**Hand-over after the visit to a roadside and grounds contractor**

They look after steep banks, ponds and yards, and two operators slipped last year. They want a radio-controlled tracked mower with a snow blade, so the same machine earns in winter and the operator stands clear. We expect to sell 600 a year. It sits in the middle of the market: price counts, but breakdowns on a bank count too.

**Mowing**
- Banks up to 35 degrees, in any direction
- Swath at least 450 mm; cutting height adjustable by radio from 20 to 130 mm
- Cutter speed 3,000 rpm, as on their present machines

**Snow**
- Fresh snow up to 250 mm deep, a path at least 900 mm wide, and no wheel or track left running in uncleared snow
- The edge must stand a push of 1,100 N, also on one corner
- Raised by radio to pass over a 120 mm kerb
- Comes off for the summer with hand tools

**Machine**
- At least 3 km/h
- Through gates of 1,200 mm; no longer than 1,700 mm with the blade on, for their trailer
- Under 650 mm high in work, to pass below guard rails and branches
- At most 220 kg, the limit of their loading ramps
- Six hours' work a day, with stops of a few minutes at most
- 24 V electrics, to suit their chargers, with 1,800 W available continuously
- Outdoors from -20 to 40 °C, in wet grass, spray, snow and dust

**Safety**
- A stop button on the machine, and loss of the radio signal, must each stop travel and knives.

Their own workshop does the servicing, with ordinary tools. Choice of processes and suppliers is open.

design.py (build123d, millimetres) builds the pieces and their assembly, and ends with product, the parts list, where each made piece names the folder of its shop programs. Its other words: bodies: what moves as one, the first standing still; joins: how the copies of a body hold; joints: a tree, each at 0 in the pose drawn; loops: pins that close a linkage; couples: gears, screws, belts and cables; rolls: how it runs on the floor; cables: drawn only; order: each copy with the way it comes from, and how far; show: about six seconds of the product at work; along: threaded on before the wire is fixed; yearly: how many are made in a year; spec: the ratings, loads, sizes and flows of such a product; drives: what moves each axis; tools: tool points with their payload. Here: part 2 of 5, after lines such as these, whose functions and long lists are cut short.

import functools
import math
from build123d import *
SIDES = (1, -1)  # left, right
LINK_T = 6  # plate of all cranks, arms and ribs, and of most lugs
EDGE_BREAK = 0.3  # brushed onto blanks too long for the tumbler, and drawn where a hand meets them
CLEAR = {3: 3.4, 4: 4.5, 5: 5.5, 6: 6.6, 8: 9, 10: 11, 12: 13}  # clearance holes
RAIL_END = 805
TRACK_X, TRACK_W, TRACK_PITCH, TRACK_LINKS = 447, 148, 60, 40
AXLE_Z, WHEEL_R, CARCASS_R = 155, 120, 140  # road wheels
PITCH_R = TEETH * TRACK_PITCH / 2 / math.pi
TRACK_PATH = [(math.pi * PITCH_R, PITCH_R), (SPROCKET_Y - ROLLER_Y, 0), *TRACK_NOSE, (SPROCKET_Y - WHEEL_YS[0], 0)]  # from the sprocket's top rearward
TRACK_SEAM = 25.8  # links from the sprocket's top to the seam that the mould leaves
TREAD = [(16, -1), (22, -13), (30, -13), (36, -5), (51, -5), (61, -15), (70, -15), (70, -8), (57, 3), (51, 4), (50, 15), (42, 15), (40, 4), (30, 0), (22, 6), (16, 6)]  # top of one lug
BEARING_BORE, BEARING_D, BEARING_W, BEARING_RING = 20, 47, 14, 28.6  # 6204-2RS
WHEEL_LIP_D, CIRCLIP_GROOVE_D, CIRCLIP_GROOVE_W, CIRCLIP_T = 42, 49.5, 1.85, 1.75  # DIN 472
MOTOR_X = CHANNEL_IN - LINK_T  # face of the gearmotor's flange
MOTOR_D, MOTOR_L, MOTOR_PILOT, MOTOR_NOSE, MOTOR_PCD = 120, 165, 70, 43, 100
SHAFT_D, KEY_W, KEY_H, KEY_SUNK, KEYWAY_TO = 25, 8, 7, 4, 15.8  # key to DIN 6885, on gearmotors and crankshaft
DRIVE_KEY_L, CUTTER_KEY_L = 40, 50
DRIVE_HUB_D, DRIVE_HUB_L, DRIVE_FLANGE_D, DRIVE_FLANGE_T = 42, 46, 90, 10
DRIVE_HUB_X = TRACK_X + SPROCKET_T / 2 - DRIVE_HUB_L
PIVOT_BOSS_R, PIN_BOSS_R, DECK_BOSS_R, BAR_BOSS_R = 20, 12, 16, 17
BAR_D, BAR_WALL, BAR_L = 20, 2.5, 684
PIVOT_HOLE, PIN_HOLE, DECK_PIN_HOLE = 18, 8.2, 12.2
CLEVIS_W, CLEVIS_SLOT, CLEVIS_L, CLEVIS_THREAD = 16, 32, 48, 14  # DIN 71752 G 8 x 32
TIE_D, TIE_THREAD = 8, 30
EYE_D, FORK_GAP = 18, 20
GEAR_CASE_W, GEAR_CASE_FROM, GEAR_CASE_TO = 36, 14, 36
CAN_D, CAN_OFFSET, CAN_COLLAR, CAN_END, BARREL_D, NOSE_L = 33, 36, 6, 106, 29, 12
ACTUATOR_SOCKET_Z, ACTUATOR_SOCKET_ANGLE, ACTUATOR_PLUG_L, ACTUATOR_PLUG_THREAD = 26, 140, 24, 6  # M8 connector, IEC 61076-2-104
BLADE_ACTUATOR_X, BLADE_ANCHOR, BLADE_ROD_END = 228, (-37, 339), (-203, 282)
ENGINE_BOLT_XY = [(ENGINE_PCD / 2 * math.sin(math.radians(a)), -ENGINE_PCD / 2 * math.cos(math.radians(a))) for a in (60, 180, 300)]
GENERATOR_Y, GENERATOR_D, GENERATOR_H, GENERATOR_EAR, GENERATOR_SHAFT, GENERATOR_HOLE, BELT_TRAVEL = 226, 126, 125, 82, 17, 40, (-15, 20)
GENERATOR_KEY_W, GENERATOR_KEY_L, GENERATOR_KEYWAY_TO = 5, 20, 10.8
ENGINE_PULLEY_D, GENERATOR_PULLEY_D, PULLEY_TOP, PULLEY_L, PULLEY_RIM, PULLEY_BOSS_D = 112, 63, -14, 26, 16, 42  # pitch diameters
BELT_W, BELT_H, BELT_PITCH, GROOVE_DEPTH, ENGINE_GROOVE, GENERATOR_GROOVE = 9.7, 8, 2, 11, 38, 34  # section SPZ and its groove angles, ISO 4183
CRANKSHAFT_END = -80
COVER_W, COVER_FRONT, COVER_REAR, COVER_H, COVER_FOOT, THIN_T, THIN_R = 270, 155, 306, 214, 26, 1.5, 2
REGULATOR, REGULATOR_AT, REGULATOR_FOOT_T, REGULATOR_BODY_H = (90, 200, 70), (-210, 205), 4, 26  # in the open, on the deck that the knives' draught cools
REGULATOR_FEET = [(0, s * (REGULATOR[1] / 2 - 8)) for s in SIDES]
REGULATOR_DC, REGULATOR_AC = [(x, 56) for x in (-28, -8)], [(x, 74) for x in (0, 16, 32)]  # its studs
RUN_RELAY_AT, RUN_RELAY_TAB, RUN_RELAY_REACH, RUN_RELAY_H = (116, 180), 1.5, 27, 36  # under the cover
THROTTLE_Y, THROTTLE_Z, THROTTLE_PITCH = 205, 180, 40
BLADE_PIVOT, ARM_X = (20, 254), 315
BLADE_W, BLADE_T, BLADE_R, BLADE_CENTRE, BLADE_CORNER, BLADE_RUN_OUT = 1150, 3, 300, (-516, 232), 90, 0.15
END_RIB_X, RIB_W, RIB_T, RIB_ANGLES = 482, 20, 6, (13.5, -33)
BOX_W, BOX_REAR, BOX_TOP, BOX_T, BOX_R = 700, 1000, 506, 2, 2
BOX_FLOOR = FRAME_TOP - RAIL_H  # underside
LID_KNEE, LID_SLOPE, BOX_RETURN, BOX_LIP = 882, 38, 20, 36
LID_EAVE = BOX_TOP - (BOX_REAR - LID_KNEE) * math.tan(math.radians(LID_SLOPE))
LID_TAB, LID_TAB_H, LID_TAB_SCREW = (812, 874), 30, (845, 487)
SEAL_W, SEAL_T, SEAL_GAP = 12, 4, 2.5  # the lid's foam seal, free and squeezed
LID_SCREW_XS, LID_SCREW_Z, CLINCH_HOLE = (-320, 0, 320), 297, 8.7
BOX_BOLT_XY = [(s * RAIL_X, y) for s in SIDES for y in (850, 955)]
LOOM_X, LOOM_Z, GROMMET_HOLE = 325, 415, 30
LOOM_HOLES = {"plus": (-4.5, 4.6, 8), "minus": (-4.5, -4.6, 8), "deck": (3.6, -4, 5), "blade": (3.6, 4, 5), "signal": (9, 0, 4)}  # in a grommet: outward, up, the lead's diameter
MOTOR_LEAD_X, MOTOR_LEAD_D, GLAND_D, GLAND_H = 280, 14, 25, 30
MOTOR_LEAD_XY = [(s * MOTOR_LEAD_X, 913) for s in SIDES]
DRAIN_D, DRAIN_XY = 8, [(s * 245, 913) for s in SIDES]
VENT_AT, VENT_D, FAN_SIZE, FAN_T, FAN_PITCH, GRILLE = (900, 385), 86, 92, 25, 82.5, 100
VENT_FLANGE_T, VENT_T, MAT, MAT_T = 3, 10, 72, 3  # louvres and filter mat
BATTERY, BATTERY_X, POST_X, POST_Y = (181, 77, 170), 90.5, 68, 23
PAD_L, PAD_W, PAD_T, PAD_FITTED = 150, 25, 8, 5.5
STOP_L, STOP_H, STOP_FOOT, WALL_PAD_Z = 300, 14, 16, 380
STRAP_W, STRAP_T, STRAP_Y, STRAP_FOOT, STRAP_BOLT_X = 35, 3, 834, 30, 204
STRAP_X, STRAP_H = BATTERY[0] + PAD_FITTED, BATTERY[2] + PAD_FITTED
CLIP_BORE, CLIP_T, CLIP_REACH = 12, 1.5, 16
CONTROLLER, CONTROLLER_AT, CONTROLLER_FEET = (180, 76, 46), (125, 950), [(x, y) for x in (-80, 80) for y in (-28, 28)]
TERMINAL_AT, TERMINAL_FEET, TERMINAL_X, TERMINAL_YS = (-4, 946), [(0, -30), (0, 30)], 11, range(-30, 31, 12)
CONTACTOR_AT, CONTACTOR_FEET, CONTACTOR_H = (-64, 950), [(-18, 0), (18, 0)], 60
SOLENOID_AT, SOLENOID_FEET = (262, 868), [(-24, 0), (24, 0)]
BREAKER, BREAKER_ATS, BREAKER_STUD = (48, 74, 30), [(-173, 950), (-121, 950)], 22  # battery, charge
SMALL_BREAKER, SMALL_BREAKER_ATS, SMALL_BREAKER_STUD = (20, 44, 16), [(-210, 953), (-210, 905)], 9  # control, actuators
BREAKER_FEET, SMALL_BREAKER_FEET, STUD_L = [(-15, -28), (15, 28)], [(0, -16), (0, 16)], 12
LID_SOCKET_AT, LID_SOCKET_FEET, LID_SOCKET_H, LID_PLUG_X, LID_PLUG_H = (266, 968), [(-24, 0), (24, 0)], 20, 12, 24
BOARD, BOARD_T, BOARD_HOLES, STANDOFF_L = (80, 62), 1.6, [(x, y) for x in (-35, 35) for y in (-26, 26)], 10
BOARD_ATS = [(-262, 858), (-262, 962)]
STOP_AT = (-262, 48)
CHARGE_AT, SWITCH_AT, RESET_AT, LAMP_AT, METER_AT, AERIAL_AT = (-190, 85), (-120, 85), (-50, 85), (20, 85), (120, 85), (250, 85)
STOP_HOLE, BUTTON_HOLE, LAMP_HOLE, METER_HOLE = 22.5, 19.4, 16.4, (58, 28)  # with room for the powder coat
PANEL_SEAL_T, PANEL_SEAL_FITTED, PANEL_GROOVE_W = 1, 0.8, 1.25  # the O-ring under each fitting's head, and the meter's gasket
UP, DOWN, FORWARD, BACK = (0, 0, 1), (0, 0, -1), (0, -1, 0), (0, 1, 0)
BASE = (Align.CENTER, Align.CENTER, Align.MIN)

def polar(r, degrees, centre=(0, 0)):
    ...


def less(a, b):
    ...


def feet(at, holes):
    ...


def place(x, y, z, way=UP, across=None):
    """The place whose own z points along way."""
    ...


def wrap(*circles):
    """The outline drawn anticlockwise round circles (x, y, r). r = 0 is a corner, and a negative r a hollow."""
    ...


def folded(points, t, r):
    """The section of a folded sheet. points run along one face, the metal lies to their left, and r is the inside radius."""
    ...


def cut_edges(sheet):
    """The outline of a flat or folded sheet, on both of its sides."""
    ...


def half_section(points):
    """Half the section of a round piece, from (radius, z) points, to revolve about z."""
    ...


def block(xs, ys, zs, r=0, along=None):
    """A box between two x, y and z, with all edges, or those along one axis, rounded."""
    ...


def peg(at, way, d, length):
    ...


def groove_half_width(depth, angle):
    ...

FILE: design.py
def make_push_arm(brushed=True):
    """Its head backs the blade from one long rib to the other."""
    roll, back = less(BLADE_CENTRE, BLADE_PIVOT), BLADE_R + BLADE_T
    top, foot = ([(*polar(RIB_T / 2, angle - s * 90, polar(r, angle, roll)), 0) for r in (back + RIB_W, back - 40)[::s]] for s, angle in zip(SIDES, RIB_ANGLES))
    with BuildPart() as arm:
        with BuildSketch(Plane.YZ):
            add(wrap((0, 0, PIVOT_BOSS_R), (-176, 82, -160), (-168, -52, -28), *top, *foot, (-180, -202, -58), (-170, 26, 170), (0, -24, 18)))
            with Locations(roll):
                Circle(back, mode=Mode.SUBTRACT)
            Circle(PIVOT_HOLE / 2, mode=Mode.SUBTRACT)
        extrude(amount=LINK_T / 2, both=True)
        if brushed:
            chamfer(cut_edges(arm.part), EDGE_BREAK)
    return arm.part


def make_blade_lug():
    with BuildPart() as lug:
        with BuildSketch(Plane.YZ):
            add(wrap((0, 0, PIN_BOSS_R), (-30, 14, 0), (-30, -46, 0)))
            with Locations(less(BLADE_CENTRE, BLADE_ROD_END)):
                Circle(BLADE_R + BLADE_T, mode=Mode.SUBTRACT)
            Circle(PIN_HOLE / 2, mode=Mode.SUBTRACT)
        extrude(amount=LINK_T / 2, both=True)
    return lug.part


# ---------------------------------------------------------------- electrical box; its pieces have their origin at the foot of the front wall

BOX_ORIGIN = (RAIL_END, BOX_FLOOR)
BOX_DEEP, BOX_HIGH = BOX_REAR - RAIL_END - THIN_T, BOX_TOP - BOX_FLOOR - THIN_T  # under the lid
PANEL = Plane((0, LID_KNEE - RAIL_END, BOX_TOP - BOX_FLOOR), x_dir=(1, 0, 0), z_dir=(0, *polar(1, 90 - LID_SLOPE)))


def under_lid(depth):
    """The corners of the lid's section, eave and knee, at a depth below its outer face."""
    eave = (BOX_REAR - RAIL_END - depth, LID_EAVE - BOX_FLOOR - depth * math.tan(math.radians(45 - LID_SLOPE / 2)))
    return eave, (LID_KNEE - RAIL_END - depth * math.tan(math.radians(LID_SLOPE / 2)), BOX_TOP - BOX_FLOOR - depth)


MODULES = [(CONTROLLER_AT, CONTROLLER_FEET), (TERMINAL_AT, TERMINAL_FEET), (CONTACTOR_AT, CONTACTOR_FEET), (SOLENOID_AT, SOLENOID_FEET), (LID_SOCKET_AT, LID_SOCKET_FEET),
           *[(at, BREAKER_FEET) for at in BREAKER_ATS], *[(at, SMALL_BREAKER_FEET) for at in SMALL_BREAKER_ATS]]
MODULE_SCREW_XY = [p for module in MODULES for p in feet(*module)]
STANDOFF_XY = [p for at in BOARD_ATS for p in feet(at, BOARD_HOLES)]
STRAP_BOLT_XY = [(s * STRAP_BOLT_X, STRAP_Y) for s in SIDES]
WALL_SCREW_XZ = [(-299, 440), (301, 488)]  # they hold the loom clips


def make_box_tray():
    floor_holes = {CLEAR[8]: BOX_BOLT_XY, CLEAR[6]: STRAP_BOLT_XY, CLEAR[4]: MODULE_SCREW_XY, CLEAR[3]: STANDOFF_XY, GLAND_D + 0.4: MOTOR_LEAD_XY, DRAIN_D: DRAIN_XY}
    with BuildPart() as tray:
        section = folded([(BOX_RETURN, BOX_HIGH - SEAL_GAP), (0, BOX_HIGH - SEAL_GAP), (0, 0), (BOX_DEEP, 0), (BOX_DEEP, BOX_LIP)], BOX_T, BOX_R)
        extrude(Plane.YZ * section, amount=BOX_W / 2 - BOX_T, both=True)
        with BuildSketch():
            for d, spots in floor_holes.items():
                with Locations(*[(x, y - RAIL_END) for x, y in spots]):
                    Circle(d / 2)
        extrude(amount=BOX_T, mode=Mode.SUBTRACT)
        with BuildSketch(Plane.XZ):
            with Locations(*[(s * LOOM_X, LOOM_Z - BOX_FLOOR) for s in SIDES]):
                Circle(GROMMET_HOLE / 2)
            with Locations(*[(x, z - BOX_FLOOR) for x, z in WALL_SCREW_XZ]):
                Circle(CLEAR[4] / 2)
        extrude(amount=-BOX_T, mode=Mode.SUBTRACT)
        with BuildSketch(Plane.XZ.offset(-BOX_DEEP)):
            with Locations(*[(x, LID_SCREW_Z - BOX_FLOOR) for x in LID_SCREW_XS]):
                Circle(CLINCH_HOLE / 2)
        extrude(amount=BOX_T, mode=Mode.SUBTRACT)
    return tray.part


def make_box_end():
    r, rear = 4, BOX_DEEP - 0.5
    eave, knee = under_lid(THIN_T + SEAL_GAP + r)  # its edge presses into the lid's seal
    with BuildPart() as end:
        with BuildSketch(Plane.YZ):
            add(wrap((r, r, r), (rear - r, r, r), (rear, BOX_LIP, 0), (BOX_DEEP - SEAL_GAP, BOX_LIP, 0), (*eave, r), (*knee, r), (r, knee[1], r)))
            with Locations(less(VENT_AT, BOX_ORIGIN)):
                Circle(VENT_D / 2, mode=Mode.SUBTRACT)
                with GridLocations(FAN_PITCH, FAN_PITCH, 2, 2):
                    Circle(CLEAR[4] / 2, mode=Mode.SUBTRACT)
            with Locations(less(LID_TAB_SCREW, BOX_ORIGIN)):
                Circle(CLINCH_HOLE / 2, mode=Mode.SUBTRACT)
        extrude(amount=BOX_T / 2, both=True)
    return end.part


def make_vent_grille():
    with BuildPart() as grille:
        with BuildSketch():
            RectangleRounded(GRILLE, GRILLE, 8)
            with GridLocations(FAN_PITCH, FAN_PITCH, 2, 2):
                Circle(CLEAR[4] / 2, mode=Mode.SUBTRACT)
            with GridLocations(0, 6, 1, 12):
                SlotOverall(70, 3.5, mode=Mode.SUBTRACT)
        extrude(amount=THIN_T)
    return grille.part


def make_lid(brushed=True):
    rear, top, side = BOX_DEEP + THIN_T, BOX_HIGH + THIN_T, BOX_W / 2 + THIN_T
    with BuildPart() as lid:
        section = folded([(rear, 4), (rear, LID_EAVE - BOX_FLOOR), (LID_KNEE - RAIL_END, top), (0, top)], THIN_T, THIN_R)
        extrude(Plane.YZ * section, amount=side, both=True)
        with Locations(*[(s * side, sum(LID_TAB) / 2 - RAIL_END, top) for s in SIDES]):  # bend reliefs beside the tabs
            Box(2 * (THIN_T + THIN_R + 1.5), LID_TAB[1] - LID_TAB[0] + 4, 4 * THIN_T, mode=Mode.SUBTRACT)
        tabs = folded([(side, top - LID_TAB_H), (side, top), (-side, top), (-side, top - LID_TAB_H)], THIN_T, THIN_R)
        extrude(Plane.XZ.offset(RAIL_END - LID_TAB[0]) * tabs, amount=LID_TAB[1] - LID_TAB[0], dir=BACK)
        with Locations(place(0, *less(LID_TAB_SCREW, BOX_ORIGIN), (1, 0, 0))):
            Hole(CLEAR[6] / 2)
        with Locations(*[place(x, rear, LID_SCREW_Z - BOX_FLOOR, BACK) for x in LID_SCREW_XS]):
            Hole(CLEAR[6] / 2, THIN_T)
        with BuildSketch(PANEL):
            for at, d in ((STOP_AT, STOP_HOLE), (CHARGE_AT, STOP_HOLE), (SWITCH_AT, BUTTON_HOLE), (RESET_AT, BUTTON_HOLE), (LAMP_AT, LAMP_HOLE), (AERIAL_AT, LAMP_HOLE)):
                with Locations(at):
                    Circle(d / 2)
            with Locations(METER_AT):
                RectangleRounded(*METER_HOLE, 1)
        extrude(amount=-THIN_T, mode=Mode.SUBTRACT)
        if brushed:
            chamfer(cut_edges(lid.part), EDGE_BREAK)
    return lid.part


def make_battery_strap():
    toe = STRAP_X + STRAP_FOOT
    with BuildPart() as strap:
        extrude(Plane.XZ * folded([(-toe, 0), (-STRAP_X, 0), (-STRAP_X, STRAP_H), (STRAP_X, STRAP_H), (STRAP_X, 0), (toe, 0)], STRAP_T, STRAP_T), amount=STRAP_W / 2, both=True)
        with GridLocations(2 * STRAP_BOLT_X, 0, 2, 1):
            Hole(CLEAR[6] / 2)
    return strap.part


def make_battery_stop():
    with BuildPart() as stop:
        extrude(Plane.YZ * folded([(0, STOP_H), (0, 0), (STOP_FOOT, 0)], BOX_T, BOX_R), amount=STOP_L / 2, both=True)
    return stop.part


def make_battery_pad():
    with BuildPart() as pad:
        with BuildSketch():
            RectangleRounded(PAD_L, PAD_W, 3)
        extrude(amount=PAD_T)
    return pad.part


def make_relay_board():
    with BuildPart() as board:
        with BuildSketch():
            RectangleRounded(*BOARD, 2)
            with Locations(*BOARD_HOLES):
                Circle(3.2 / 2, mode=Mode.SUBTRACT)
        extrude(amount=BOARD_T)
    return board.part


# ---------------------------------------------------------------- bought: tracks and travel drives


def track_place(run, sink=0):
    """The place on the track's pitch line, run from the sprocket's top rearward. It starts at the sprocket's axis; z points out of the loop."""
    spot, run = Pos(), run % (TRACK_LINKS * TRACK_PITCH)
    for length, radius in TRACK_PATH:
        step, centre = min(run, length), Pos(0, 0, PITCH_R - radius)
        spot *= centre * Rot(-math.degrees(step / radius), 0, 0) * centre.inverse() if radius else Pos(0, step, 0)
        if run <= length:
            break
        run -= length
    return spot * Pos(0, 0, -sink if radius else 0)


def make_track():
    half, root = TRACK_W / 2, CARCASS_R - 3
    right = [(32, WHEEL_R), (half, WHEEL_R + 8), (half, CARCASS_R), (13, CARCASS_R), (11, CARCASS_R + 2)]
    section = Face(Wire.make_polygon([(x, 0, z) for x, z in right + [(-x, z) for x, z in right[::-1]]]))
    lugs = []
    for s in SIDES:
        top = Wire.make_polygon([(s * x, y, AXLE_Z) for x, y in TREAD])
        foot = top.offset_2d(3.5, kind=Kind.INTERSECTION).translate((0, 0, root - AXLE_Z))
        corners = [min(foot.vertices(), key=lambda v: math.dist((v.X, v.Y), (s * x, y))) for x, y in TREAD]
        lugs.append(Solid.make_loft([Wire.make_polygon([tuple(v) for v in corners]), top], ruled=True))
    horn = Solid.extrude(Plane.YZ.offset(-7) * Face(Wire.make_polygon([(-6, WHEEL_R - 20), (6, WHEEL_R - 20), (12, WHEEL_R + 2), (-12, WHEEL_R + 2)])), (14, 0, 0))
    pocket = Solid.extrude(Plane.YZ.offset(-8) * Face(Wire.make_polygon([(-17, WHEEL_R - 4), (17, WHEEL_R - 4), (13, CARCASS_R - 4), (-13, CARCASS_R - 4)])), (16, 0, 0))
    cross = [(0, -4), (6, -13), (8, -11), (3, 0), (8, 11), (6, 13), (0, 4), (-6, 13), (-8, 11), (-3, 0), (-8, -11), (-6, -13)]
    slit = Solid.extrude(Face(Wire.make_polygon([(x, y, CARCASS_R - 0.5) for x, y in cross])), (0, 0, 4))
    runs = [k * TRACK_PITCH for k in range(TRACK_LINKS)]
    with BuildPart() as track:
        for k, (length, radius) in enumerate(TRACK_PATH):
            start = track_place(sum(before for before, _ in TRACK_PATH[:k]))
            if radius:
                add(Solid.revolve(section, math.degrees(length / radius), Axis((0, 0, PITCH_R - radius), (-1, 0, 0))).moved(start))
            else:
                add(Solid.extrude(section, (0, length, 0)).moved(start))
        add([lug.moved(track_place(run + shift, 1.3)) for run in runs for lug, shift in zip(lugs, (8, 8 + TRACK_PITCH / 2))]  # staggered tread
            + [horn.moved(track_place(run + TRACK_PITCH / 2) * Pos(s * 24, 0, 0)) for run in runs for s in SIDES], clean=False)  # guide horns on the steel cores
        add(block((0.5 - half, half - 0.5), (-0.8, 0.8), (root, CARCASS_R + 1.2)).moved(track_place(TRACK_SEAM * TRACK_PITCH)), clean=False)
        add([cut.moved(track_place(run)) for run in runs for cut in (pocket, slit)], mode=Mode.SUBTRACT, clean=False)
    return track.part


def make_bearing_inner():
    with BuildPart() as ring:
        Cylinder(BEARING_RING / 2, BEARING_W, align=BASE)
        Hole(BEARING_BORE / 2)
        chamfer(ring.edges().filter_by(GeomType.CIRCLE).sort_by(SortBy.RADIUS)[:2], 0.6)
    return ring.part


def make_bearing_outer():
    with BuildPart() as ring:
        Cylinder(BEARING_D / 2, BEARING_W, align=BASE)
        chamfer(ring.edges().filter_by(GeomType.CIRCLE), 0.6)
        Hole(BEARING_RING / 2 + 0.1)
    return ring.part


def make_circlip():
    outer = CIRCLIP_GROOVE_D / 2
    with BuildPart() as clip:
        with BuildSketch():
            Circle(outer)
            with Locations((0, -0.9)):
                Circle(outer - 3.5, mode=Mode.SUBTRACT)
            with Locations((0, 3.7 - outer)):
                RectangleRounded(18, 5.4, 1)
            Circle(outer, mode=Mode.INTERSECT)
            Rectangle(8, 2 * outer, align=(Align.CENTER, Align.MAX), mode=Mode.SUBTRACT)
            with Locations((-6.5, 4 - outer), (6.5, 4 - outer)):
                Circle(1.25, mode=Mode.SUBTRACT)
        extrude(amount=CIRCLIP_T)
    return clip.part


MOTOR_BOLT_XY = [polar(MOTOR_PCD / 2, a) for a in range(45, 360, 90)]
MOTOR_LEAD_Z, MOTOR_LEAD_R = MOTOR_LEAD_X - MOTOR_X, MOTOR_D / 2 + 3  # where its socket stands
SOCKET_W, SOCKET_THREAD, SOCKET_THREAD_L, MOTOR_PLUG_L = 30, 23, 10, 44


def make_gearmotor_case():
    """z is the output's axis, from the flange outward; y points to its socket."""
    r = MOTOR_D / 2
    outline = [(0, -MOTOR_L), (r - 14, -MOTOR_L), (r - 10, 4 - MOTOR_L), (r - 10, 26 - MOTOR_L), (r, 26 - MOTOR_L), (r, 36 - MOTOR_L), (r - 3, 36 - MOTOR_L), (r - 3, -48), (r, -48), (r, 0),
               (MOTOR_PILOT / 2, 0), (MOTOR_PILOT / 2, 8), (MOTOR_PILOT / 2 - 5, MOTOR_NOSE), (15.1, MOTOR_NOSE), (15.1, -20), (0, -20)]  # brake, motor, gear, bearing nose
    with BuildPart() as case:
        revolve(half_section(outline), Axis.Z)
        with Locations(*MOTOR_BOLT_XY):
            Hole(8 / 2, 18)
        add(peg((0, MOTOR_LEAD_R, MOTOR_LEAD_Z), FORWARD, SOCKET_W, 10))
        add([peg((0, 12 - r, 14 - MOTOR_L), FORWARD, 8, 44), peg((0, -r - 14, 14 - MOTOR_L), FORWARD, 16, 22)])  # the brake's hand release, for pushing the machine
    return case.part


def make_gearmotor_socket():
    """An angle socket that swivels on the motor, which lies toward +y."""
    half = SOCKET_W / 2
    with BuildPart() as socket:
        add([block((-half, half), (-half, half), (-half, half), 5, Axis.Y), peg((0, 0, half), UP, SOCKET_THREAD, SOCKET_THREAD_L + 1)])
        chamfer(socket.edges().group_by(Axis.Z)[-1], 0.6)
    return socket.part


def make_motor_plug():
    r = SOCKET_THREAD / 2
    with BuildPart() as plug:
        revolve(half_section([(0, SOCKET_THREAD_L), (r, SOCKET_THREAD_L), (r, 0), (r + 3.5, 0), (r + 3.5, 16), (r + 1, 16), (r + 1, MOTOR_PLUG_L - 8), (r - 2, MOTOR_PLUG_L), (0, MOTOR_PLUG_L)]), Axis.Z)
    return plug.part


def keyseat(shaft_d, key, sunk, length, z):
    """The room of a key on a shaft's +x side."""
    return Solid.extrude(Plane((shaft_d / 2 - sunk, 0, z), x_dir=UP, z_dir=(1, 0, 0)) * wrap((key / 2 - length / 2, 0, key / 2), (length / 2 - key / 2, 0, key / 2)), (key, 0, 0))


DRIVE_SHOULDER = DRIVE_HUB_X - MOTOR_X
DRIVE_SHAFT_END = DRIVE_SHOULDER + DRIVE_HUB_L - 1
DRIVE_KEY_Z = DRIVE_SHOULDER + DRIVE_HUB_L / 2 - 0.5


def make_gearmotor_shaft():
    r = SHAFT_D / 2 - 0.01
    with BuildPart() as shaft:
        revolve(half_section([(0, -19.9), (15, -19.9), (15, DRIVE_SHOULDER), (r, DRIVE_SHOULDER), (r, DRIVE_SHAFT_END - 1), (r - 1, DRIVE_SHAFT_END), (0, DRIVE_SHAFT_END)]), Axis.Z)
        add(keyseat(SHAFT_D, KEY_W, KEY_SUNK, DRIVE_KEY_L, DRIVE_KEY_Z), mode=Mode.SUBTRACT)
        with Locations((0, 0, DRIVE_SHAFT_END)):
            Hole(10 / 2, 26)
    return shaft.part


def make_key(w, h, length):
    with BuildPart() as key:
        with BuildSketch():
            SlotOverall(length - 0.1, w - 0.02)  # h9
        extrude(amount=h)
        chamfer(key.edges().filter_by(Plane.XY), 0.3)
    return key.part


# ---------------------------------------------------------------- bought: actuators. The rear pin lies along x, the rod points to +z, and the motor lies at +y


ACTUATOR_SOCKET = place(*polar(GEAR_CASE_W / 2, ACTUATOR_SOCKET_ANGLE, (0, CAN_OFFSET)), ACTUATOR_SOCKET_Z, (*polar(1, ACTUATOR_SOCKET_ANGLE), 0), UP)


def make_actuator_case(barrel_end):
    with BuildPart() as case:
        with BuildSketch(Plane.XY.offset(GEAR_CASE_FROM)):
            with Locations((0, CAN_OFFSET / 2)):
                SlotCenterToCenter(CAN_OFFSET, GEAR_CASE_W, rotation=90)
        extrude(amount=GEAR_CASE_TO - GEAR_CASE_FROM)
        fillet(case.edges().group_by(Axis.Z)[0], 3)
        with BuildSketch(Plane.XY.offset(GEAR_CASE_FROM + 5)):  # seam of the gear cover
            with Locations((0, CAN_OFFSET / 2)):
                SlotCenterToCenter(CAN_OFFSET, GEAR_CASE_W + 2, rotation=90)
                SlotCenterToCenter(CAN_OFFSET, GEAR_CASE_W - 1.2, rotation=90, mode=Mode.SUBTRACT)
        extrude(amount=0.6, mode=Mode.SUBTRACT)
        add(peg((0, 0, -9), UP, EYE_D, GEAR_CASE_FROM + 9))
        add(peg((0, 0, GEAR_CASE_TO), UP, BARREL_D, barrel_end - GEAR_CASE_TO))
        add(block((-9, 9), (0, CAN_OFFSET - CAN_D / 2 - 0.5), (GEAR_CASE_TO, CAN_END + 2), 3, Axis.Z))  # room for the limit switches
        add(peg((0, CAN_OFFSET, GEAR_CASE_TO), UP, CAN_D + 2, CAN_COLLAR))
        add([peg((s * 14, CAN_OFFSET / 2, GEAR_CASE_TO), UP, 6, 3) for s in SIDES])  # screw heads
        add([peg((0, 0, GEAR_CASE_TO), UP, EYE_D + 0.2, barrel_end), peg((-20, 0, 0), (1, 0, 0), PIN_HOLE, 40)], mode=Mode.SUBTRACT)
        with Locations(ACTUATOR_SOCKET):
            Hole(8 / 2, ACTUATOR_PLUG_THREAD + 1)
    return case.part


def make_actuator_motor():
    with BuildPart() as can:
        add(peg((0, CAN_OFFSET, GEAR_CASE_TO + CAN_COLLAR), UP, CAN_D, CAN_END - 3 - GEAR_CASE_TO - CAN_COLLAR))
        add(peg((0, CAN_OFFSET + CAN_D / 2 - 0.8, GEAR_CASE_TO + CAN_COLLAR + 10), BACK, 6, 2), mode=Mode.SUBTRACT)  # dimple
    return can.part


def make_actuator_motor_cap():
    with BuildPart() as cap:
        add(peg((0, CAN_OFFSET, CAN_END - 3), UP, CAN_D, 3))
        fillet(cap.edges().group_by(Axis.Z)[-1], 1.5)
        add([peg((0, CAN_OFFSET, CAN_END), UP, 11, 4), *[peg((s * 11, CAN_OFFSET, CAN_END), UP, 4.5, 1.5) for s in SIDES]])
    return cap.part


def make_actuator_nose():
    with BuildPart() as nose:
        with BuildSketch():
            Circle(BARREL_D / 2 + 1)
        extrude(amount=NOSE_L)
        fillet(nose.edges().group_by(Axis.Z)[-1], 2.5)
        Hole(EYE_D / 2 + 0.1)
    return nose.part


def make_actuator_rod(closed):
    """Its origin is the front pin."""
    with BuildPart() as rod:
        add(peg((0, 0, GEAR_CASE_TO + 1 - closed), UP, EYE_D, closed - GEAR_CASE_TO + 8))
        chamfer(rod.edges().group_by(Axis.Z)[-1], 1.5)
        add(peg((-20, 0, 0), (1, 0, 0), PIN_HOLE, 40), mode=Mode.SUBTRACT)
    return rod.part


def make_actuator_plug():
    """Its thread points to -z."""
    with BuildPart() as plug:
        revolve(half_section([(0, -ACTUATOR_PLUG_THREAD), (3.5, -ACTUATOR_PLUG_THREAD), (4, 0.5 - ACTUATOR_PLUG_THREAD), (4, 0), (5.5, 0), (5.5, 7), (5, 7), (4, ACTUATOR_PLUG_L), (0, ACTUATOR_PLUG_L)]), Axis.Z)
    return plug.part


def make_bar_plug():
    core, fin = BAR_D / 2 - BAR_WALL - 0.8, BAR_D / 2 - BAR_WALL + 0.4  # the fins fold back in the tube
    ribs = [point for z in (-2, -5, -8) for point in ((core, z), (fin, z), (fin, z - 0.8), (core, z - 1.4))]
    with BuildPart() as plug:
        revolve(half_section([(0, 3), (BAR_D / 2 - 3, 3), (BAR_D / 2, 1), (BAR_D / 2, 0), (core, 0), *ribs, (core, -11), (core - 1.2, -11), (core - 1.2, 1.5), (0, 1.5)]), Axis.Z)
    return plug.part


def make_clevis():
    """The pin lies along x, and the rod enters from +z."""
    half = CLEVIS_W / 2
    with BuildPart() as clevis:
        add(block((-half, half), (-half, half), (-10, CLEVIS_L - 12), 2, Axis.X))
        add(peg((0, 0, CLEVIS_L - 12), UP, 14, 12))
        add([block((-half / 2, half / 2), (-half, half), (-10, CLEVIS_SLOT)), peg((-half, 0, 0), (1, 0, 0), 8.05, CLEVIS_W), peg((0, 0, CLEVIS_SLOT), UP, TIE_D, CLEVIS_L)], mode=Mode.SUBTRACT)
    return clevis.part


# ---------------------------------------------------------------- bought: engine, from the crankshaft on the mounting face

SHROUD_FOOT = 160
SHROUD = [(-214, 52, 68, 206, 213), (-198, 66, 88, 207, 230), (-165, 84, 105, 209, 249), (-120, 100, 119, 213, 264),
          (-60, 114, 130, 221, 275), (0, 120, 134, 230, 279), (50, 118, 131, 238, 280), (96, 106, 120, 243, 278)]  # y, half widths at foot and crease, heights of crease and crown
CROWN = [(1, 0), (0.88, 0.38), (0.68, 0.76), (0.38, 0.95), (0, 1)]  # across the top, as shares of half width and rise
GRILLE_FIELD = [(24, -180), (50, -174), (78, -140), (101, -80), (114, -22), (114, 22), (86, 34), (64, 14), (55, -32), (32, -80), (23, -132)]
SPINE, NAME_PAD, SHROUD_STEP = [(8, -178), (13, -160), (10, -100), (14, -50)], [(44, -207), (58, -196), (54, -185)], 2.5
SCOOP, CHIN_LIP = [(123, -92), (150, -92), (150, 20), (124, 20)], [(69, -199), (87, -166), (103, -121)]
CYLINDER_X, CYLINDER_Z = 34, 102
PLUG_CAP_AT, PLUG_CAP_WAY, PLUG_CAP_L = (-26, -228, CYLINDER_Z - 6), (-0.2, 0.25, 1), 54


def between(rows, at):
    """The row at a value of its first column."""
    a, b = next((a, b) for a, b in zip(rows, rows[1:]) if min(a[0], b[0]) <= at <= max(a[0], b[0]))
    return [p + (q - p) * (at - a[0]) / (b[0] - a[0]) for p, q in zip(a, b)]


def shroud_height(x, y):
    _, _, half, crease, crown = between(SHROUD, y)
    return crease + (crown - crease) * between(CROWN, min(abs(x) / half, 1))[1]


def shroud_section(y, foot, half, crease, crown):
    top = [(s * f * half, y, crease + g * (crown - crease)) for s, run in ((1, CROWN), (-1, CROWN[-2::-1])) for f, g in run]
    skirt = [top[-1], (-half, y, crease - 9), (-foot, y, SHROUD_FOOT), (foot, y, SHROUD_FOOT), (half, y, crease - 9), top[0]]
    return Wire([Edge.make_spline(top, parameters=list(range(len(top)))), *[Edge.make_line(a, b) for a, b in zip(skirt, skirt[1:])]])


def upright(points, z=SHROUD_FOOT + 45):
    return Solid.extrude(Face(Wire.make_polygon([(x, y, z) for x, y in points])), (0, 0, 100))


def make_engine_shroud():
    skin = Solid.make_loft([shroud_section(*row) for row in SHROUD])
    field = Face(Wire.make_polygon(GRILLE_FIELD).offset_2d(-5.8, kind=Kind.INTERSECTION))
    cells = [(x, y) for row, y in enumerate(range(-172, 32, 10)) for x in range(24 + row % 2 * 6, 116, 12) if field.is_inside((x, y, 0))]
    mirrored = lambda half: half + [(-x, y) for x, y in half[::-1]]
    with BuildPart() as shroud:
        add(skin)
        add(upright(mirrored(NAME_PAD)) & skin.translate((0, 0, SHROUD_STEP)))
        panels = [upright(mirrored(SPINE)), *[upright([(s * x, y) for x, y in GRILLE_FIELD[::s]]) for s in SIDES]]
        add([panel - skin.translate((0, 0, -SHROUD_STEP)) for panel in panels], mode=Mode.SUBTRACT)  # the spine's channel and the two grilles lie a step down
        split(bisect_by=Plane((0, SHROUD[0][0], 196), z_dir=(0, -2, -1)), keep=Keep.BOTTOM)  # the chin
        cuts = [peg((s * x, y, shroud_height(x + 5, y - 3) - 9), UP, 9, 30) for x, y in cells for s in SIDES]  # air holes
        cuts += [block((-w, w), (y, y + w + 2), (shroud_height(0, y) - 10, 300)) for y, w in ((-150, 9), (-130, 8), (-112, 7), (-94, 7), (-76, 7))]  # slots along the spine
        cuts += [block((x, x + 7), (-217, -192), (168, 190)) for x in range(-40, 40, 12)]  # louvres in the chin
        cuts += [block((s * 40 - 16, s * 40 + 16), (y, y + 6), (shroud_height(56, y) - 7, 300)) for s in SIDES for y in (46, 60)]
        cuts += [block((s * 100 - 20, s * 100 + 20), (-184, -156), (170, 192), 4, Axis.X) for s in SIDES]  # pockets of the front screws
        cuts += [upright([(s * x, y) for x, y in SCOOP[::s]], 200) & block((-150, 150), (-150, 150), (200, 223)) for s in SIDES]  # air scoops under the crease
        cuts += [block((s * 125 - 10, s * 125 + 10), (SCOOP[-1][1] + 3, SCOOP[-1][1] + 9), (198, 224)) for s in SIDES]
        cuts += [block((s * 34 - 5, s * 34 + 5), (y, y + 3), (shroud_height(36, y) - 3, 300)) for s in SIDES for y in (-56, -49, -42)]  # three gills beside the cap
        add(cuts, mode=Mode.SUBTRACT, clean=False)
        with BuildSketch(Plane((0, -169, shroud_height(0, -169) - 6), x_dir=(1, 0, 0), z_dir=(0, -0.45, 1))):  # oval pad at the spine's nose
            Ellipse(11, 15)
        extrude(amount=7, clean=False)
        with BuildSketch(Plane.XY.offset(SHROUD_FOOT)):  # lip round the chin
            Polygon(*mirrored(CHIN_LIP), align=None)
        extrude(amount=4, clean=False)
        add([peg((0, 0, 262), UP, 92, 19), peg((-70, 78, 245), (-0.2, 0.5, 1), 14, 46)], clean=False)  # cap over the recoil starter; the rope's guide
        add([block((s * 122 - 14, s * 122 + 14), (-34, 44), (SHROUD_FOOT + 2, 190), 5, Axis.Z) for s in SIDES], clean=False)  # ledges over the side screws
        add(block((-104, -48), (91, 107), (285, 299), 6), clean=False)  # starter handle
    return shroud.part


def make_engine_plug_cap():
    with BuildPart() as cap:
        add(peg(PLUG_CAP_AT, PLUG_CAP_WAY, 17, PLUG_CAP_L))
        chamfer(cap.edges().filter_by(GeomType.CIRCLE), 2)
        add(peg((-21, -212, CYLINDER_Z + 4), (-0.25, -0.7, 0), 14, 14))
        add(block((-60, 0), (-212, -190), (CYLINDER_Z - 20, SHROUD_FOOT)), mode=Mode.SUBTRACT)
    return cap.part


def make_engine_plug_boot():
    """The rubber elbow on the plug's cap, and the lead that runs in under the shroud."""
    top = Vector(PLUG_CAP_AT) + Vector(PLUG_CAP_WAY).normalized() * PLUG_CAP_L
    with BuildPart() as boot:
        with BuildLine() as path:
            FilletPolyline(top, top + Vector(PLUG_CAP_WAY) * 15, (-12, -207, 160), radius=8)
        with BuildSketch(Plane(top, z_dir=PLUG_CAP_WAY)):
            Circle(6)
        sweep(path=path.line)
        add(peg((-16, -208, 156.3), BACK, 7, 24))
    return boot.part

def make_engine_crankcase():
    with BuildPart() as case:
        revolve(half_section([(15.1, 0), (88, 0), (96, 30), (96, 62), (100, 62), (100, 70), (94, 70), (94, SHROUD_FOOT), (0, SHROUD_FOOT), (0, 40), (15.1, 40)]), Axis.Z)
        add([peg((x, y, 0), UP, 28, 24) for x, y in ENGINE_BOLT_XY])
        add(block((CYLINDER_X - 36, CYLINDER_X + 36), (-212, -70), (CYLINDER_Z - 36, CYLINDER_Z + 36), 10, Axis.Y))
        add([block((CYLINDER_X - 74, CYLINDER_X + 48), (y, y + 3), (CYLINDER_Z - 50, SHROUD_FOOT - 8), 12, Axis.Y) for y in range(-206, -96, 10)])  # cooling fins
        add(peg((-21, -212, CYLINDER_Z + 4), BACK, 16, 30))  # boss of the spark plug
        add([block((90, 132), (-62, -20), (88, 140), 6), peg((118, -41, 62), UP, 40, 30)])  # carburettor and its bowl
        add([peg((112, 42, 50), UP, 58, 100), peg((-100, 30, 30), (-0.25, 0, 1), 24, 120)])  # starter motor; oil filler
        with Locations(*[place(x, y, 0, DOWN) for x, y in ENGINE_BOLT_XY]):
            Hole(8 / 2, 20)
    return case.part


def make_engine_valve_cover():
    with BuildPart() as cover:
        add(block((CYLINDER_X - 33, CYLINDER_X + 33), (-242, -214), (CYLINDER_Z - 34, CYLINDER_Z + 34), 15, Axis.Y))
        fillet(cover.edges().group_by(Axis.Y)[0], 6)
        add(block((CYLINDER_X - 36, CYLINDER_X + 36), (-229, -214), (CYLINDER_Z - 37, CYLINDER_Z + 37), 24, Axis.Y))  # drawn in two steps
        add(block((CYLINDER_X - 44, CYLINDER_X + 44), (-215, -212), (CYLINDER_Z - 40, CYLINDER_Z + 40), 12, Axis.Y))
        add([peg((CYLINDER_X + s * 36, -215, CYLINDER_Z + t * 31), FORWARD, 11, 6) for s in SIDES for t in SIDES])
        add(block((CYLINDER_X - 8, CYLINDER_X + 8), (-243, -241), (CYLINDER_Z + 4, CYLINDER_Z + 18), 3, Axis.Y), mode=Mode.SUBTRACT)
    return cover.part


def make_engine_muffler():
    with BuildPart() as guard:
        add(block((-146, -62), (-246, -112), (42, 150), 12))
        add(block((-150, -58), (-184, -178), (38, 153), 14, Axis.Y))  # seam
        add([block((x, x + 3), (-248, -110), (40, 152), 13, Axis.X) for x in (-137, -77)])  # seams of the end caps
        add(peg((-117, -219, 149), UP, 10, 3.5))  # screw head
        add(peg((-64, -150, CYLINDER_Z), (1, 0, 0), 30, 24))  # exhaust port
        add([block((x, x + 22), (-247, -240), (z, z + 5)) for x in (-130, -102) for z in range(62, 132, 11)]
            + [block((-147, -140), (y, y + 44), (z, z + 5)) for y in (-232, -170) for z in range(62, 132, 11)], mode=Mode.SUBTRACT)
    return guard.part


def make_engine_air_cleaner():
    with BuildPart() as cleaner:
        add(block((82, 150), (-214, -66), (40, 157), 7))
        add(block((146, 170), (-218, -62), (36, 159), 8, Axis.X))
        with BuildSketch(Plane.YZ.offset(170)):
            with Locations((-140, 97)):
                RectangleRounded(146, 114, 8)
        with BuildSketch(Plane.YZ.offset(192)):
            with Locations((-140, 97)):
                RectangleRounded(128, 98, 8)
        loft()
        add(block((140, 158), (-196, -176), (156, 161), 1.5))  # latch
        add(block((138, 142), (-216, -64), (38, 158.5), 8, Axis.X))  # the case's flange, under the cover's rim
        add([peg((103, -214, 91), FORWARD, 14, 1.5), hexagon(10, 7).moved(place(103, -214, 91, FORWARD))])  # flange bolt
    return cleaner.part


def make_engine_tank():
    with BuildPart() as tank:
        with BuildSketch(Plane.XY.offset(135)):
            add(wrap((-124, SHROUD[-1][0], 0), (128, SHROUD[-1][0], 0), (98, 121, 30), (-94, 121, 30)))
        extrude(amount=100)
        fillet(tank.edges().group_by(Axis.Z)[-1].filter_by(lambda e: e.center().Y > SHROUD[-1][0] + 1), 10)
        add(peg((84, 124, 233), UP, 40, 10))
        with BuildSketch(Plane.XY.offset(243)):  # filler cap
            with Locations((84, 124)):
                Circle(27)
                with PolarLocations(33, 8):
                    Circle(9, mode=Mode.SUBTRACT)
        extrude(amount=18)
    return tank.part


CUTTER_KEY_Z = PULLEY_TOP - 5 - CUTTER_KEY_L / 2


def make_crankshaft():
    r = SHAFT_D / 2 - 0.01
    with BuildPart() as shaft:
        revolve(half_section([(0, CRANKSHAFT_END), (r - 1, CRANKSHAFT_END), (r, CRANKSHAFT_END + 1), (r, PULLEY_TOP), (15, PULLEY_TOP), (15, 39.9), (0, 39.9)]), Axis.Z)
        add(keyseat(SHAFT_D, KEY_W, KEY_SUNK, CUTTER_KEY_L, CUTTER_KEY_Z), mode=Mode.SUBTRACT)
        with Locations(place(0, 0, CRANKSHAFT_END, DOWN)):
            Hole(10 / 2, 30)
    return shaft.part


# ---------------------------------------------------------------- bought: the rest of the deck

GENERATOR_SHAFT_END = PULLEY_TOP - PULLEY_L + 1
GENERATOR_KEY_Z = PULLEY_TOP - PULLEY_L / 2


def make_generator_case():
    r = GENERATOR_D / 2
    with BuildPart() as case:
        revolve(half_section([(11.1, 0), (r, 0), (r, 34), (r - 3, 34), (r - 3, 76), (r, 76), (r, GENERATOR_H - 12), (r - 12, GENERATOR_H), (0, GENERATOR_H), (0, 30), (11.1, 30)]), Axis.Z)
        with BuildSketch():
            SlotCenterToCenter(2 * GENERATOR_EAR, 28)
            Circle(r - 10, mode=Mode.SUBTRACT)
        extrude(amount=16)
        with GridLocations(2 * GENERATOR_EAR, 0, 2, 1):
            Hole(8 / 2)
        with BuildSketch(Plane.XY.offset(GENERATOR_H)):  # air slots
            with PolarLocations(35, 12):
                Rectangle(24, 6)
        extrude(amount=-6, mode=Mode.SUBTRACT)
    return case.part


def make_generator_shaft():
    r = GENERATOR_SHAFT / 2 - 0.01
    with BuildPart() as shaft:
        revolve(half_section([(0, GENERATOR_SHAFT_END), (r, GENERATOR_SHAFT_END), (r, PULLEY_TOP), (11, PULLEY_TOP), (11, 29.9), (0, 29.9)]), Axis.Z)
        add(keyseat(GENERATOR_SHAFT, GENERATOR_KEY_W, 3, GENERATOR_KEY_L, GENERATOR_KEY_Z), mode=Mode.SUBTRACT)
        with Locations(place(0, 0, GENERATOR_SHAFT_END, DOWN)):
            Hole(8 / 2, 22)
    return shaft.part


def make_belt():
    big, small = ENGINE_PULLEY_D / 2 + BELT_PITCH, GENERATOR_PULLEY_D / 2 + BELT_PITCH
    path = wrap((0, 0, big), (0, GENERATOR_Y, small)).outer_wire()
    run = path.edges().filter_by(GeomType.LINE).sort_by(Axis.X)[-1]
    inward = Vector(0, 0, 1).cross(run % 0) * (1 if (run % 0).Y > 0 else -1)
    section = [run @ 0 + inward * depth + Vector(0, 0, s * groove_half_width(depth, ENGINE_GROOVE)) for depth, s in ((0, 1), (BELT_H, 1), (BELT_H, -1), (0, -1))]
    with BuildPart() as belt:
        sweep(Face(Wire.make_polygon(section)), path)
    return belt.part


def make_regulator():
    """It stands on z = 0, with its studs at the rear."""
    (w, length, h), fins_to = REGULATOR, REGULATOR_DC[0][1] - 12
    body = length / 2 - 16
    with BuildPart() as regulator:
        add([block((-w / 2, w / 2), (-length / 2, length / 2), (0, REGULATOR_FOOT_T), 6, Axis.Z), block((-w / 2, w / 2), (-body, body), (0, REGULATOR_BODY_H))])
        with Locations((0, (fins_to - body) / 2, REGULATOR_BODY_H)):
            with GridLocations((w - 2) / 8, 0, 9, 1):
                Box(2, fins_to + body, h - REGULATOR_BODY_H, align=BASE)
        add([peg((x, y, REGULATOR_BODY_H), UP, 10, STUD_L) for x, y in REGULATOR_DC + REGULATOR_AC])
        with Locations(*REGULATOR_FEET):
            Hole(CLEAR[6] / 2)
    return regulator.part


def make_run_relay():
    """It hangs under z = 0 by its tab."""
    with BuildPart() as relay:
        add([block((-9, 9), (-9, RUN_RELAY_REACH), (-RUN_RELAY_TAB, 0), 4, Axis.Z), block((-14, 14), (RUN_RELAY_REACH - 14, RUN_RELAY_REACH + 14), (-RUN_RELAY_H, 0), 3, Axis.Z)])
        Hole(CLEAR[6] / 2)
    return relay.part


def make_throttle_lever():
    """Its back lies on z = 0, and y is up."""
    with BuildPart() as lever:
        with BuildSketch():
            add(wrap((0, 0, 32), (0, -36, 12)))
        extrude(amount=22)
        fillet(lever.edges().group_by(Axis.Z)[-1], 4)
        add([block((-7, 7), (25, 88), (8, 14)), block((-11, 11), (84, 104), (1, 21), 5)])
        with Locations(*[place(s * THROTTLE_PITCH / 2, 0, 0, DOWN) for s in SIDES]):
            Hole(4 / 2, 12)
    return lever.part


def make_transmitter():
    """It stands on z = 0 and shows its back to -y."""
    with BuildPart() as radio:
        with BuildSketch(Plane.XZ.offset(16)):
            add(wrap((-70, 16, 12), (70, 16, 12), (37, 96, 50), (68, 134, 16), (0, 80, 76), (-68, 134, 16), (-37, 96, 50)))
        extrude(amount=-38)
        fillet(radio.edges().filter_by(Plane.XZ), 7)
        add([block((-30, 30), (-4, 20), (140, 167), 10), *[block((s * 72 - 10, s * 72 + 10), (-23, -4), (58, 138), 8) for s in SIDES],  # aerial hood; grips
             *[block((s * 56 - 8, s * 56 + 8), (-22, 22), (0, 44), 2) for s in SIDES], block((-36, 36), (-21, -10), (12, 82), 4.5), block((-26, 26), (-18, -10), (102, 132), 3)])  # feet; cell cover; label pad
        add([peg((s * 52, -14, 126), (0, -0.6, 1), 16, 10) for s in SIDES] + [peg((s * 76, 2, 142), (s * 0.5, 0, 1), 4.5, 24) for s in SIDES])  # handle bosses; switches
        add([peg((s * 44, 22, 84), BACK, d, length) for s in SIDES for d, length in ((54, 3), (8, 26))])  # sticks
        add([block((s * 50 - 9, s * 50 + 9), (-17, -15), (z, z + 2)) for s in SIDES for z in range(62, 112, 6)] + [block((-9, 9), (-17, -13), (86, 90))]
            + [peg((x, -23, z), BACK, 7, 11) for x, z in ((56, 34), (-73, 20), (73, 20))], mode=Mode.SUBTRACT)
    return radio.part


def make_transmitter_handle():
    root, way = Vector(0, -14, 126), Vector(0, -0.6, 1).normalized()
    with BuildPart() as handle:
        with BuildLine() as path:
            FilletPolyline(*[root + Vector(x, 0, 0) + way * out for x, out in ((-52, 10), (-52, 34), (52, 34), (52, 10))], radius=8)
        with BuildSketch(Plane(root + Vector(-52, 0, 0) + way * 10, z_dir=way)):
            Circle(2)
        sweep(path=path.line)
    return handle.part


# ---------------------------------------------------------------- bought: electrics, each standing on z = 0


def make_battery():
    w, d, h = BATTERY
    with BuildPart() as battery:
        add(block((-w / 2, w / 2), (-d / 2, d / 2), (0, h), 4, Axis.Z))
        add([peg((s * POST_X, POST_Y, h), UP, 14, 8) for s in SIDES])
    return battery.part


def tapped_feet(spots):
    return [peg((x, y, 0), UP, 4, 10) for x, y in spots]


def make_controller():
    w, d, h = CONTROLLER
    with BuildPart() as controller:
        add(block((-w / 2, w / 2), (-d / 2, d / 2), (0, h - 16), 3, Axis.Z))
        add(block((-55, 55), (-d / 2, d / 2), (h - 16, h), 3, Axis.Z))
        add([block((x, x + 5), (-d / 2, d / 2), (h - 10, h)) for x in range(-48, 48, 10)] + tapped_feet(CONTROLLER_FEET), mode=Mode.SUBTRACT)
        add([peg((x, y, h - 16), UP, 16, 8) for x in (-72, 72) for y in (-22, 0, 22)])  # terminals
    return controller.part


def make_terminal_block():
    with BuildPart() as terminal:
        add(block((-22, 22), (-39, 39), (0, 34), 3, Axis.Z))
        add([peg((s * TERMINAL_X, y, 30), UP, 10.5, 4) for s in SIDES for y in TERMINAL_YS] + tapped_feet(TERMINAL_FEET), mode=Mode.SUBTRACT)
    return terminal.part


def make_contactor():
    with BuildPart() as contactor:
        add(block((-27, 27), (-27, 27), (0, CONTACTOR_H), 4, Axis.Z))
        add([peg((0, s * 15, CONTACTOR_H), UP, 12, STUD_L) for s in SIDES] + [block((19, 20), (s * 6 - 3, s * 6 + 3), (CONTACTOR_H, CONTACTOR_H + 8)) for s in SIDES])
        add(tapped_feet(CONTACTOR_FEET), mode=Mode.SUBTRACT)
    return contactor.part


def make_solenoid():
    with BuildPart() as solenoid:
        add([block((-32, 32), (-11, 11), (0, 12), 5, Axis.Z), peg((0, 0, 0), UP, 36, 40), block((-22, 22), (-19, 19), (40, 56), 6, Axis.Z)])
        add([peg((s * 12, 0, 56), UP, 6, 16) for s in SIDES])
        add(tapped_feet(SOLENOID_FEET), mode=Mode.SUBTRACT)
    return solenoid.part


def make_breaker(size, stud, spots):
    """A sealed breaker with two studs on top, and its reset button between them."""
    w, length, h = size
    with BuildPart() as breaker:
        add(block((-w / 2, w / 2), (-length / 2, length / 2), (0, h), 3, Axis.Z))
        add([peg((0, s * stud, h), UP, w / 4, STUD_L) for s in SIDES] + [peg((0, 0, h), UP, w / 4, 4)])
        add(tapped_feet(spots), mode=Mode.SUBTRACT)
    return breaker.part


def make_lid_socket():
    with BuildPart() as socket:
        add(block((-32, 32), (-12, 12), (0, LID_SOCKET_H), 2, Axis.Z))
        add([peg((LID_PLUG_X, 0, LID_SOCKET_H), UP, 16, 8), block((LID_PLUG_X - 1, LID_PLUG_X + 1), (0, 4), (LID_SOCKET_H + 8, LID_SOCKET_H + 9))])  # thread and key
        add(tapped_feet(LID_SOCKET_FEET), mode=Mode.SUBTRACT)
    return socket.part


def make_lid_plug():
    with BuildPart() as plug:
        Cylinder(11, LID_PLUG_H, align=BASE)
        chamfer(plug.edges().group_by(Axis.Z)[-1], 1.5)
        with Locations(place(0, 0, 0, DOWN)):
            Hole(16 / 2, 10)
    return plug.part


def make_receiver():
    with BuildPart() as receiver:
        add(block((-24, 24), (-13, 13), (0, 15), 2, Axis.Z))
        add(block((-22, -12), (-11, 11), (9, 15)), mode=Mode.SUBTRACT)  # servo sockets
    return receiver.part


def make_fan():
    with BuildPart() as fan:
        with BuildSketch():
            RectangleRounded(FAN_SIZE, FAN_SIZE, 4)
            Circle(FAN_SIZE / 2 - 2, mode=Mode.SUBTRACT)
            with GridLocations(FAN_PITCH, FAN_PITCH, 2, 2):
                Circle(4.3 / 2, mode=Mode.SUBTRACT)
            Circle(18.5)
        extrude(amount=FAN_T)
        with PolarLocations(31, 4):
            Box(28, 4, 3, align=BASE)
        with PolarLocations(29, 7):
            with Locations((0, 0, 14)):
                Box(26, 22, 1.2, rotation=(40, 0, 0))
    return fan.part


def make_filter_vent():
    """Its back lies on z = 0, and y is up. Its louvres slope down outward and overlap."""
    with BuildPart() as vent:
        with BuildSketch():
            RectangleRounded(GRILLE, GRILLE, 8)
            with GridLocations(FAN_PITCH, FAN_PITCH, 2, 2):
                Circle(CLEAR[4] / 2, mode=Mode.SUBTRACT)
        extrude(amount=VENT_FLANGE_T)
        add(block((-MAT / 2 - 2, MAT / 2 + 2), (-MAT / 2 - 2, MAT / 2 + 2), (0, VENT_T), 5, Axis.Z))
        Box(MAT, MAT, MAT_T, align=BASE, mode=Mode.SUBTRACT)
        with BuildSketch(Plane.YZ):
            with Locations(*[(y, 0) for y in range(-26, 30, 9)]):
                Polygon((0, MAT_T), (7, MAT_T), (0, VENT_T), (-7, VENT_T), align=None)
        extrude(amount=MAT / 2 - 3, both=True, mode=Mode.SUBTRACT)
    return vent.part


def make_filter_mat():
    with BuildPart() as mat:
        Box(MAT, MAT, MAT_T, align=BASE)
    return mat.part


def make_lid_seal():
    """Foam tape under the lid's front edge and down both its ends."""
    (rear, eave), knee = under_lid(THIN_T)
    with BuildPart() as seal:
        section = folded([(rear, BOX_LIP + 1), (rear, eave), knee, (3, BOX_HIGH)], SEAL_T, 0.5)
        for s in SIDES:
            extrude(Plane.YZ.offset(s * (BOX_W - SEAL_W) / 2) * section, amount=SEAL_W / 2, both=True)
        add(block((-BOX_W / 2, BOX_W / 2), (3, 3 + SEAL_W), (BOX_HIGH - SEAL_T, BOX_HIGH)))
    return seal.part


def seal_groove(d):
    """For the O-ring round a shank of diameter d."""
    return make_ring(d, d + 2 * PANEL_GROOVE_W, PANEL_SEAL_FITTED)


def make_panel_seal(d):
    with BuildPart() as seal:
        with Locations((0, 0, PANEL_SEAL_FITTED / 2)):
            Torus((d + PANEL_SEAL_T) / 2, PANEL_SEAL_T / 2)
    return seal.part


def make_panel_body(head_d, head_h, d, depth):
    """A button or lamp for a round hole; the panel's face is z = 0."""
    groove = seal_groove(d)
    with BuildPart() as body:
        Cylinder(head_d / 2, head_h, align=BASE)
        chamfer(body.edges().group_by(Axis.Z)[-1], 0.8)
        add([peg((0, 0, 0), DOWN, d, depth), peg((0, 0, head_h), UP, 0.66 * head_d, 1)])
        add(groove, mode=Mode.SUBTRACT)
    return body.part


def make_panel_nut(d, across, h):
    with BuildPart() as nut:
        with BuildSketch(Plane.XY.offset(-THIN_T)):
            RegularPolygon(across / 2, 6, major_radius=False)
            Circle(d / 2, mode=Mode.SUBTRACT)
        extrude(amount=-h)
    return nut.part


def make_stop_body():
    """Its collar guards the button against branches from the front, and is cut away for the hand at the rear."""
    outline = [(0, -13), (11, -13), (11, 0), (20, 0), (25, 14), (25, 40), (23, 40), (23, 15), (19, 4), (15, 4), (15, 12), (0, 12)]
    groove = seal_groove(22)
    with BuildPart() as body:
        revolve(half_section(outline), Axis.Z)
        add(groove, mode=Mode.SUBTRACT)
        with BuildSketch(Plane.YZ):
            Polygon((-4, 40), (8, 16), (26, 16), (26, 40), align=None)
        extrude(amount=26, both=True, mode=Mode.SUBTRACT)
    return body.part


def make_stop_head():
    with BuildPart() as head:
        add(peg((0, 0, 20), UP, 40, 19))
        fillet(head.edges().group_by(Axis.Z)[-1], 9)
        add(peg((0, 0, 12), UP, 18, 8))
    return head.part


def make_stop_contacts():
    with BuildPart() as contacts:
        add([block((-14.75, 14.75), (-14.75, 14.75), (-19, -13), 2, Axis.Z), block((-10, 10), (-19, 19), (-47, -19))])
    return contacts.part


def make_meter():
    w, h = METER_HOLE[0] / 2, METER_HOLE[1] / 2
    with BuildPart() as meter:
        add([block((-w - 2, w + 2), (-h - 2, h + 2), (PANEL_SEAL_FITTED, 3), 2, Axis.Z), block((0.2 - w, w - 0.2), (0.2 - h, h - 0.2), (-16, PANEL_SEAL_FITTED), 1, Axis.Z)])
        with BuildSketch(Plane.XZ):  # barbs
            for s in SIDES:
                Polygon((s * (w - 0.2), -THIN_T), (s * (w + 0.4), -THIN_T), (s * (w - 0.2), -9), align=None)
        extrude(amount=4, both=True)
        add(block((-20, 20), (-8, 8), (2.5, 3)), mode=Mode.SUBTRACT)
    return meter.part


def make_meter_gasket():
    with BuildPart() as gasket:
        with BuildSketch(Plane.XY.offset(PANEL_SEAL_FITTED)):
            RectangleRounded(METER_HOLE[0] + 4, METER_HOLE[1] + 4, 2)
            RectangleRounded(METER_HOLE[0] - 0.4, METER_HOLE[1] - 0.4, 1, mode=Mode.SUBTRACT)
        extrude(amount=-PANEL_SEAL_T)
    return gasket.part


def make_grommet():
    r = GROMMET_HOLE / 2
    with BuildPart() as grommet:
        revolve(half_section([(0, 2.2), (18.5, 2.2), (18.5, 0), (r, 0), (r, -BOX_T), (r + 1, -BOX_T), (r - 0.5, -BOX_T - 3), (0, -BOX_T - 3)]), Axis.Z)
        for x, y, d in LOOM_HOLES.values():  # each grips its lead, and is slit to the rim to take it
            with Locations((x, y)):
                Hole(d / 2)
    return grommet.part


def make_drain_valve():
    """It is pushed in from below; its lips let water out and lie shut against spray."""
    r = DRAIN_D / 2
    with BuildPart() as valve:
        revolve(half_section([(0, 12), (1.5, 12), (r, 2), (r + 2.5, 2), (r + 2.5, 0), (r, 0), (r, -BOX_T), (r + 0.8, -BOX_T), (r - 0.5, -BOX_T - 1.5), (r - 1.5, -BOX_T - 1.5), (r - 1.5, 3), (0, 10)]), Axis.Z)
    return valve.part


def make_gland():
    """It stands on z = 0; its cap squeezes a seal onto the cable."""
    with BuildPart() as gland:
        add([hexagon(30, 6), peg((0, 0, -10), UP, GLAND_D, GLAND_H + 10), hexagon(30, 14).translate((0, 0, 11))])
        fillet(gland.edges().group_by(Axis.Z)[-1], 3)
        Hole(MOTOR_LEAD_D / 2)
    return gland.part


def make_loom_clip():
    """A nylon P-clip; its screw is z, and its loop lies toward -y."""
    with BuildPart() as clip:
        with BuildSketch(Plane.YZ):
            with Locations(((6 - CLIP_REACH) / 2, CLIP_T)):
                Rectangle(CLIP_REACH + 6, 2 * CLIP_T)
            with Locations((-CLIP_REACH, CLIP_BORE / 2 + CLIP_T)):
                Circle(CLIP_BORE / 2 + CLIP_T)
                Circle(CLIP_BORE / 2, mode=Mode.SUBTRACT)
        extrude(amount=5, both=True)
        Hole(CLEAR[4] / 2)
    return clip.part


def make_cable_tie():
    """Drawn tight round two actuator leads that run along z, one above the other."""
    d = LOOM_HOLES["deck"][2]
    with BuildPart() as tie:
        with BuildSketch():
            SlotCenterToCenter(d, d + 2, rotation=90)
            with Locations((0, d + 2.5)):
                RectangleRounded(5.5, 4.5, 0.8)
            SlotCenterToCenter(d, d, rotation=90, mode=Mode.SUBTRACT)
        extrude(amount=1.8, both=True)
    return tie.part


# ---------------------------------------------------------------- bought: fasteners

HEX = {4: (7, 2.8, 3.2, 1.8), 6: (10, 4, 5.2, 1.8), 8: (13, 5.3, 6.8, 2.4), 10: (16, 6.4, 8.4, 3), 12: (18, 7.5, 10.8, 3.6)}  # across flats, head, nut, nylon ring
FLANGE_HEAD = {6: (10, 6.6, 14.2, 1.1), 8: (13, 8.1, 18, 1.2), 10: (15, 9.2, 22.3, 1.5)}  # across flats, height, flange, its edge
PAN_HEAD = {3: (5.6, 2.4), 4: (8, 3.1)}
CLEVIS_PIN = {8: (25, 14, 3, 2, 3.5), 12: (24, 20, 4, 3.2, 5.5)}  # length, head, its height, cross hole, its distance from the end


def hexagon(across, h):
    corner, bevel = across / math.sqrt(3), 0.06 * across
    with BuildPart() as head:
        with BuildSketch():
            RegularPolygon(across / 2, 6, major_radius=False)
        extrude(amount=h)
        revolve(half_section([(0, 0), (across / 2 - 0.01, 0), (corner + 0.01, bevel), (corner + 0.01, h - bevel), (across / 2 - 0.01, h), (0, h)]), Axis.Z, mode=Mode.INTERSECT)
    return head.part


def shank(d, length):
    tip = min(0.6, 0.12 * d)
    return half_section([(0, -length), (d / 2 - tip, -length), (d / 2, tip - length), (d / 2, 0), (0, 0)])


def make_bolt(d, length):
    with BuildPart() as bolt:
        add(hexagon(*HEX[d][:2]))
        revolve(shank(d, length), Axis.Z)
    return bolt.part


def make_flange_bolt(d, length):
    across, h, flange, edge = FLANGE_HEAD[d]
    with BuildPart() as bolt:
        add(hexagon(across, h))
        revolve(half_section([(0, 0), (flange / 2, 0), (flange / 2, edge), (across / 2 - 0.5, edge + 0.22 * (flange - across)), (0, edge)]), Axis.Z)
        revolve(shank(d, length), Axis.Z)
    return bolt.part


def make_pan_screw(d, length):
    head, h = PAN_HEAD[d]
    with BuildPart() as screw:
        Cylinder(head / 2, h, align=BASE)
        fillet(screw.edges().group_by(Axis.Z)[-1], 0.5 * h)
        with Locations(place(0, 0, h), place(0, 0, h, across=BACK)):
            Box(0.55 * head, 0.12 * head, 1.1 * h, mode=Mode.SUBTRACT)
        revolve(shank(d, length), Axis.Z)
    return screw.part


def make_nut(d, locking=True):
    across, _, h, ring = HEX[d]
    with BuildPart() as nut:
        add(hexagon(across, h))
        if locking:
            with Locations((0, 0, h)):
                Cone(0.47 * across, 0.4 * across, ring, align=BASE)
        Hole(d / 2)
    return nut.part


def make_ring(bore, d, h):
    with BuildPart() as ring:
        Cylinder(d / 2, h, align=BASE)
        Hole(bore / 2)
    return ring.part


def make_clinch_nut():
    with BuildPart() as nut:
        revolve(half_section([(3, -0.9), (CLINCH_HOLE / 2, -0.9), (CLINCH_HOLE / 2, 0), (5.5, 0), (5.5, 4), (3, 4)]), Axis.Z)
    return nut.part


def make_standoff():
    with BuildPart() as standoff:
        add(hexagon(5.5, STANDOFF_L))
        Hole(3 / 2)
    return standoff.part
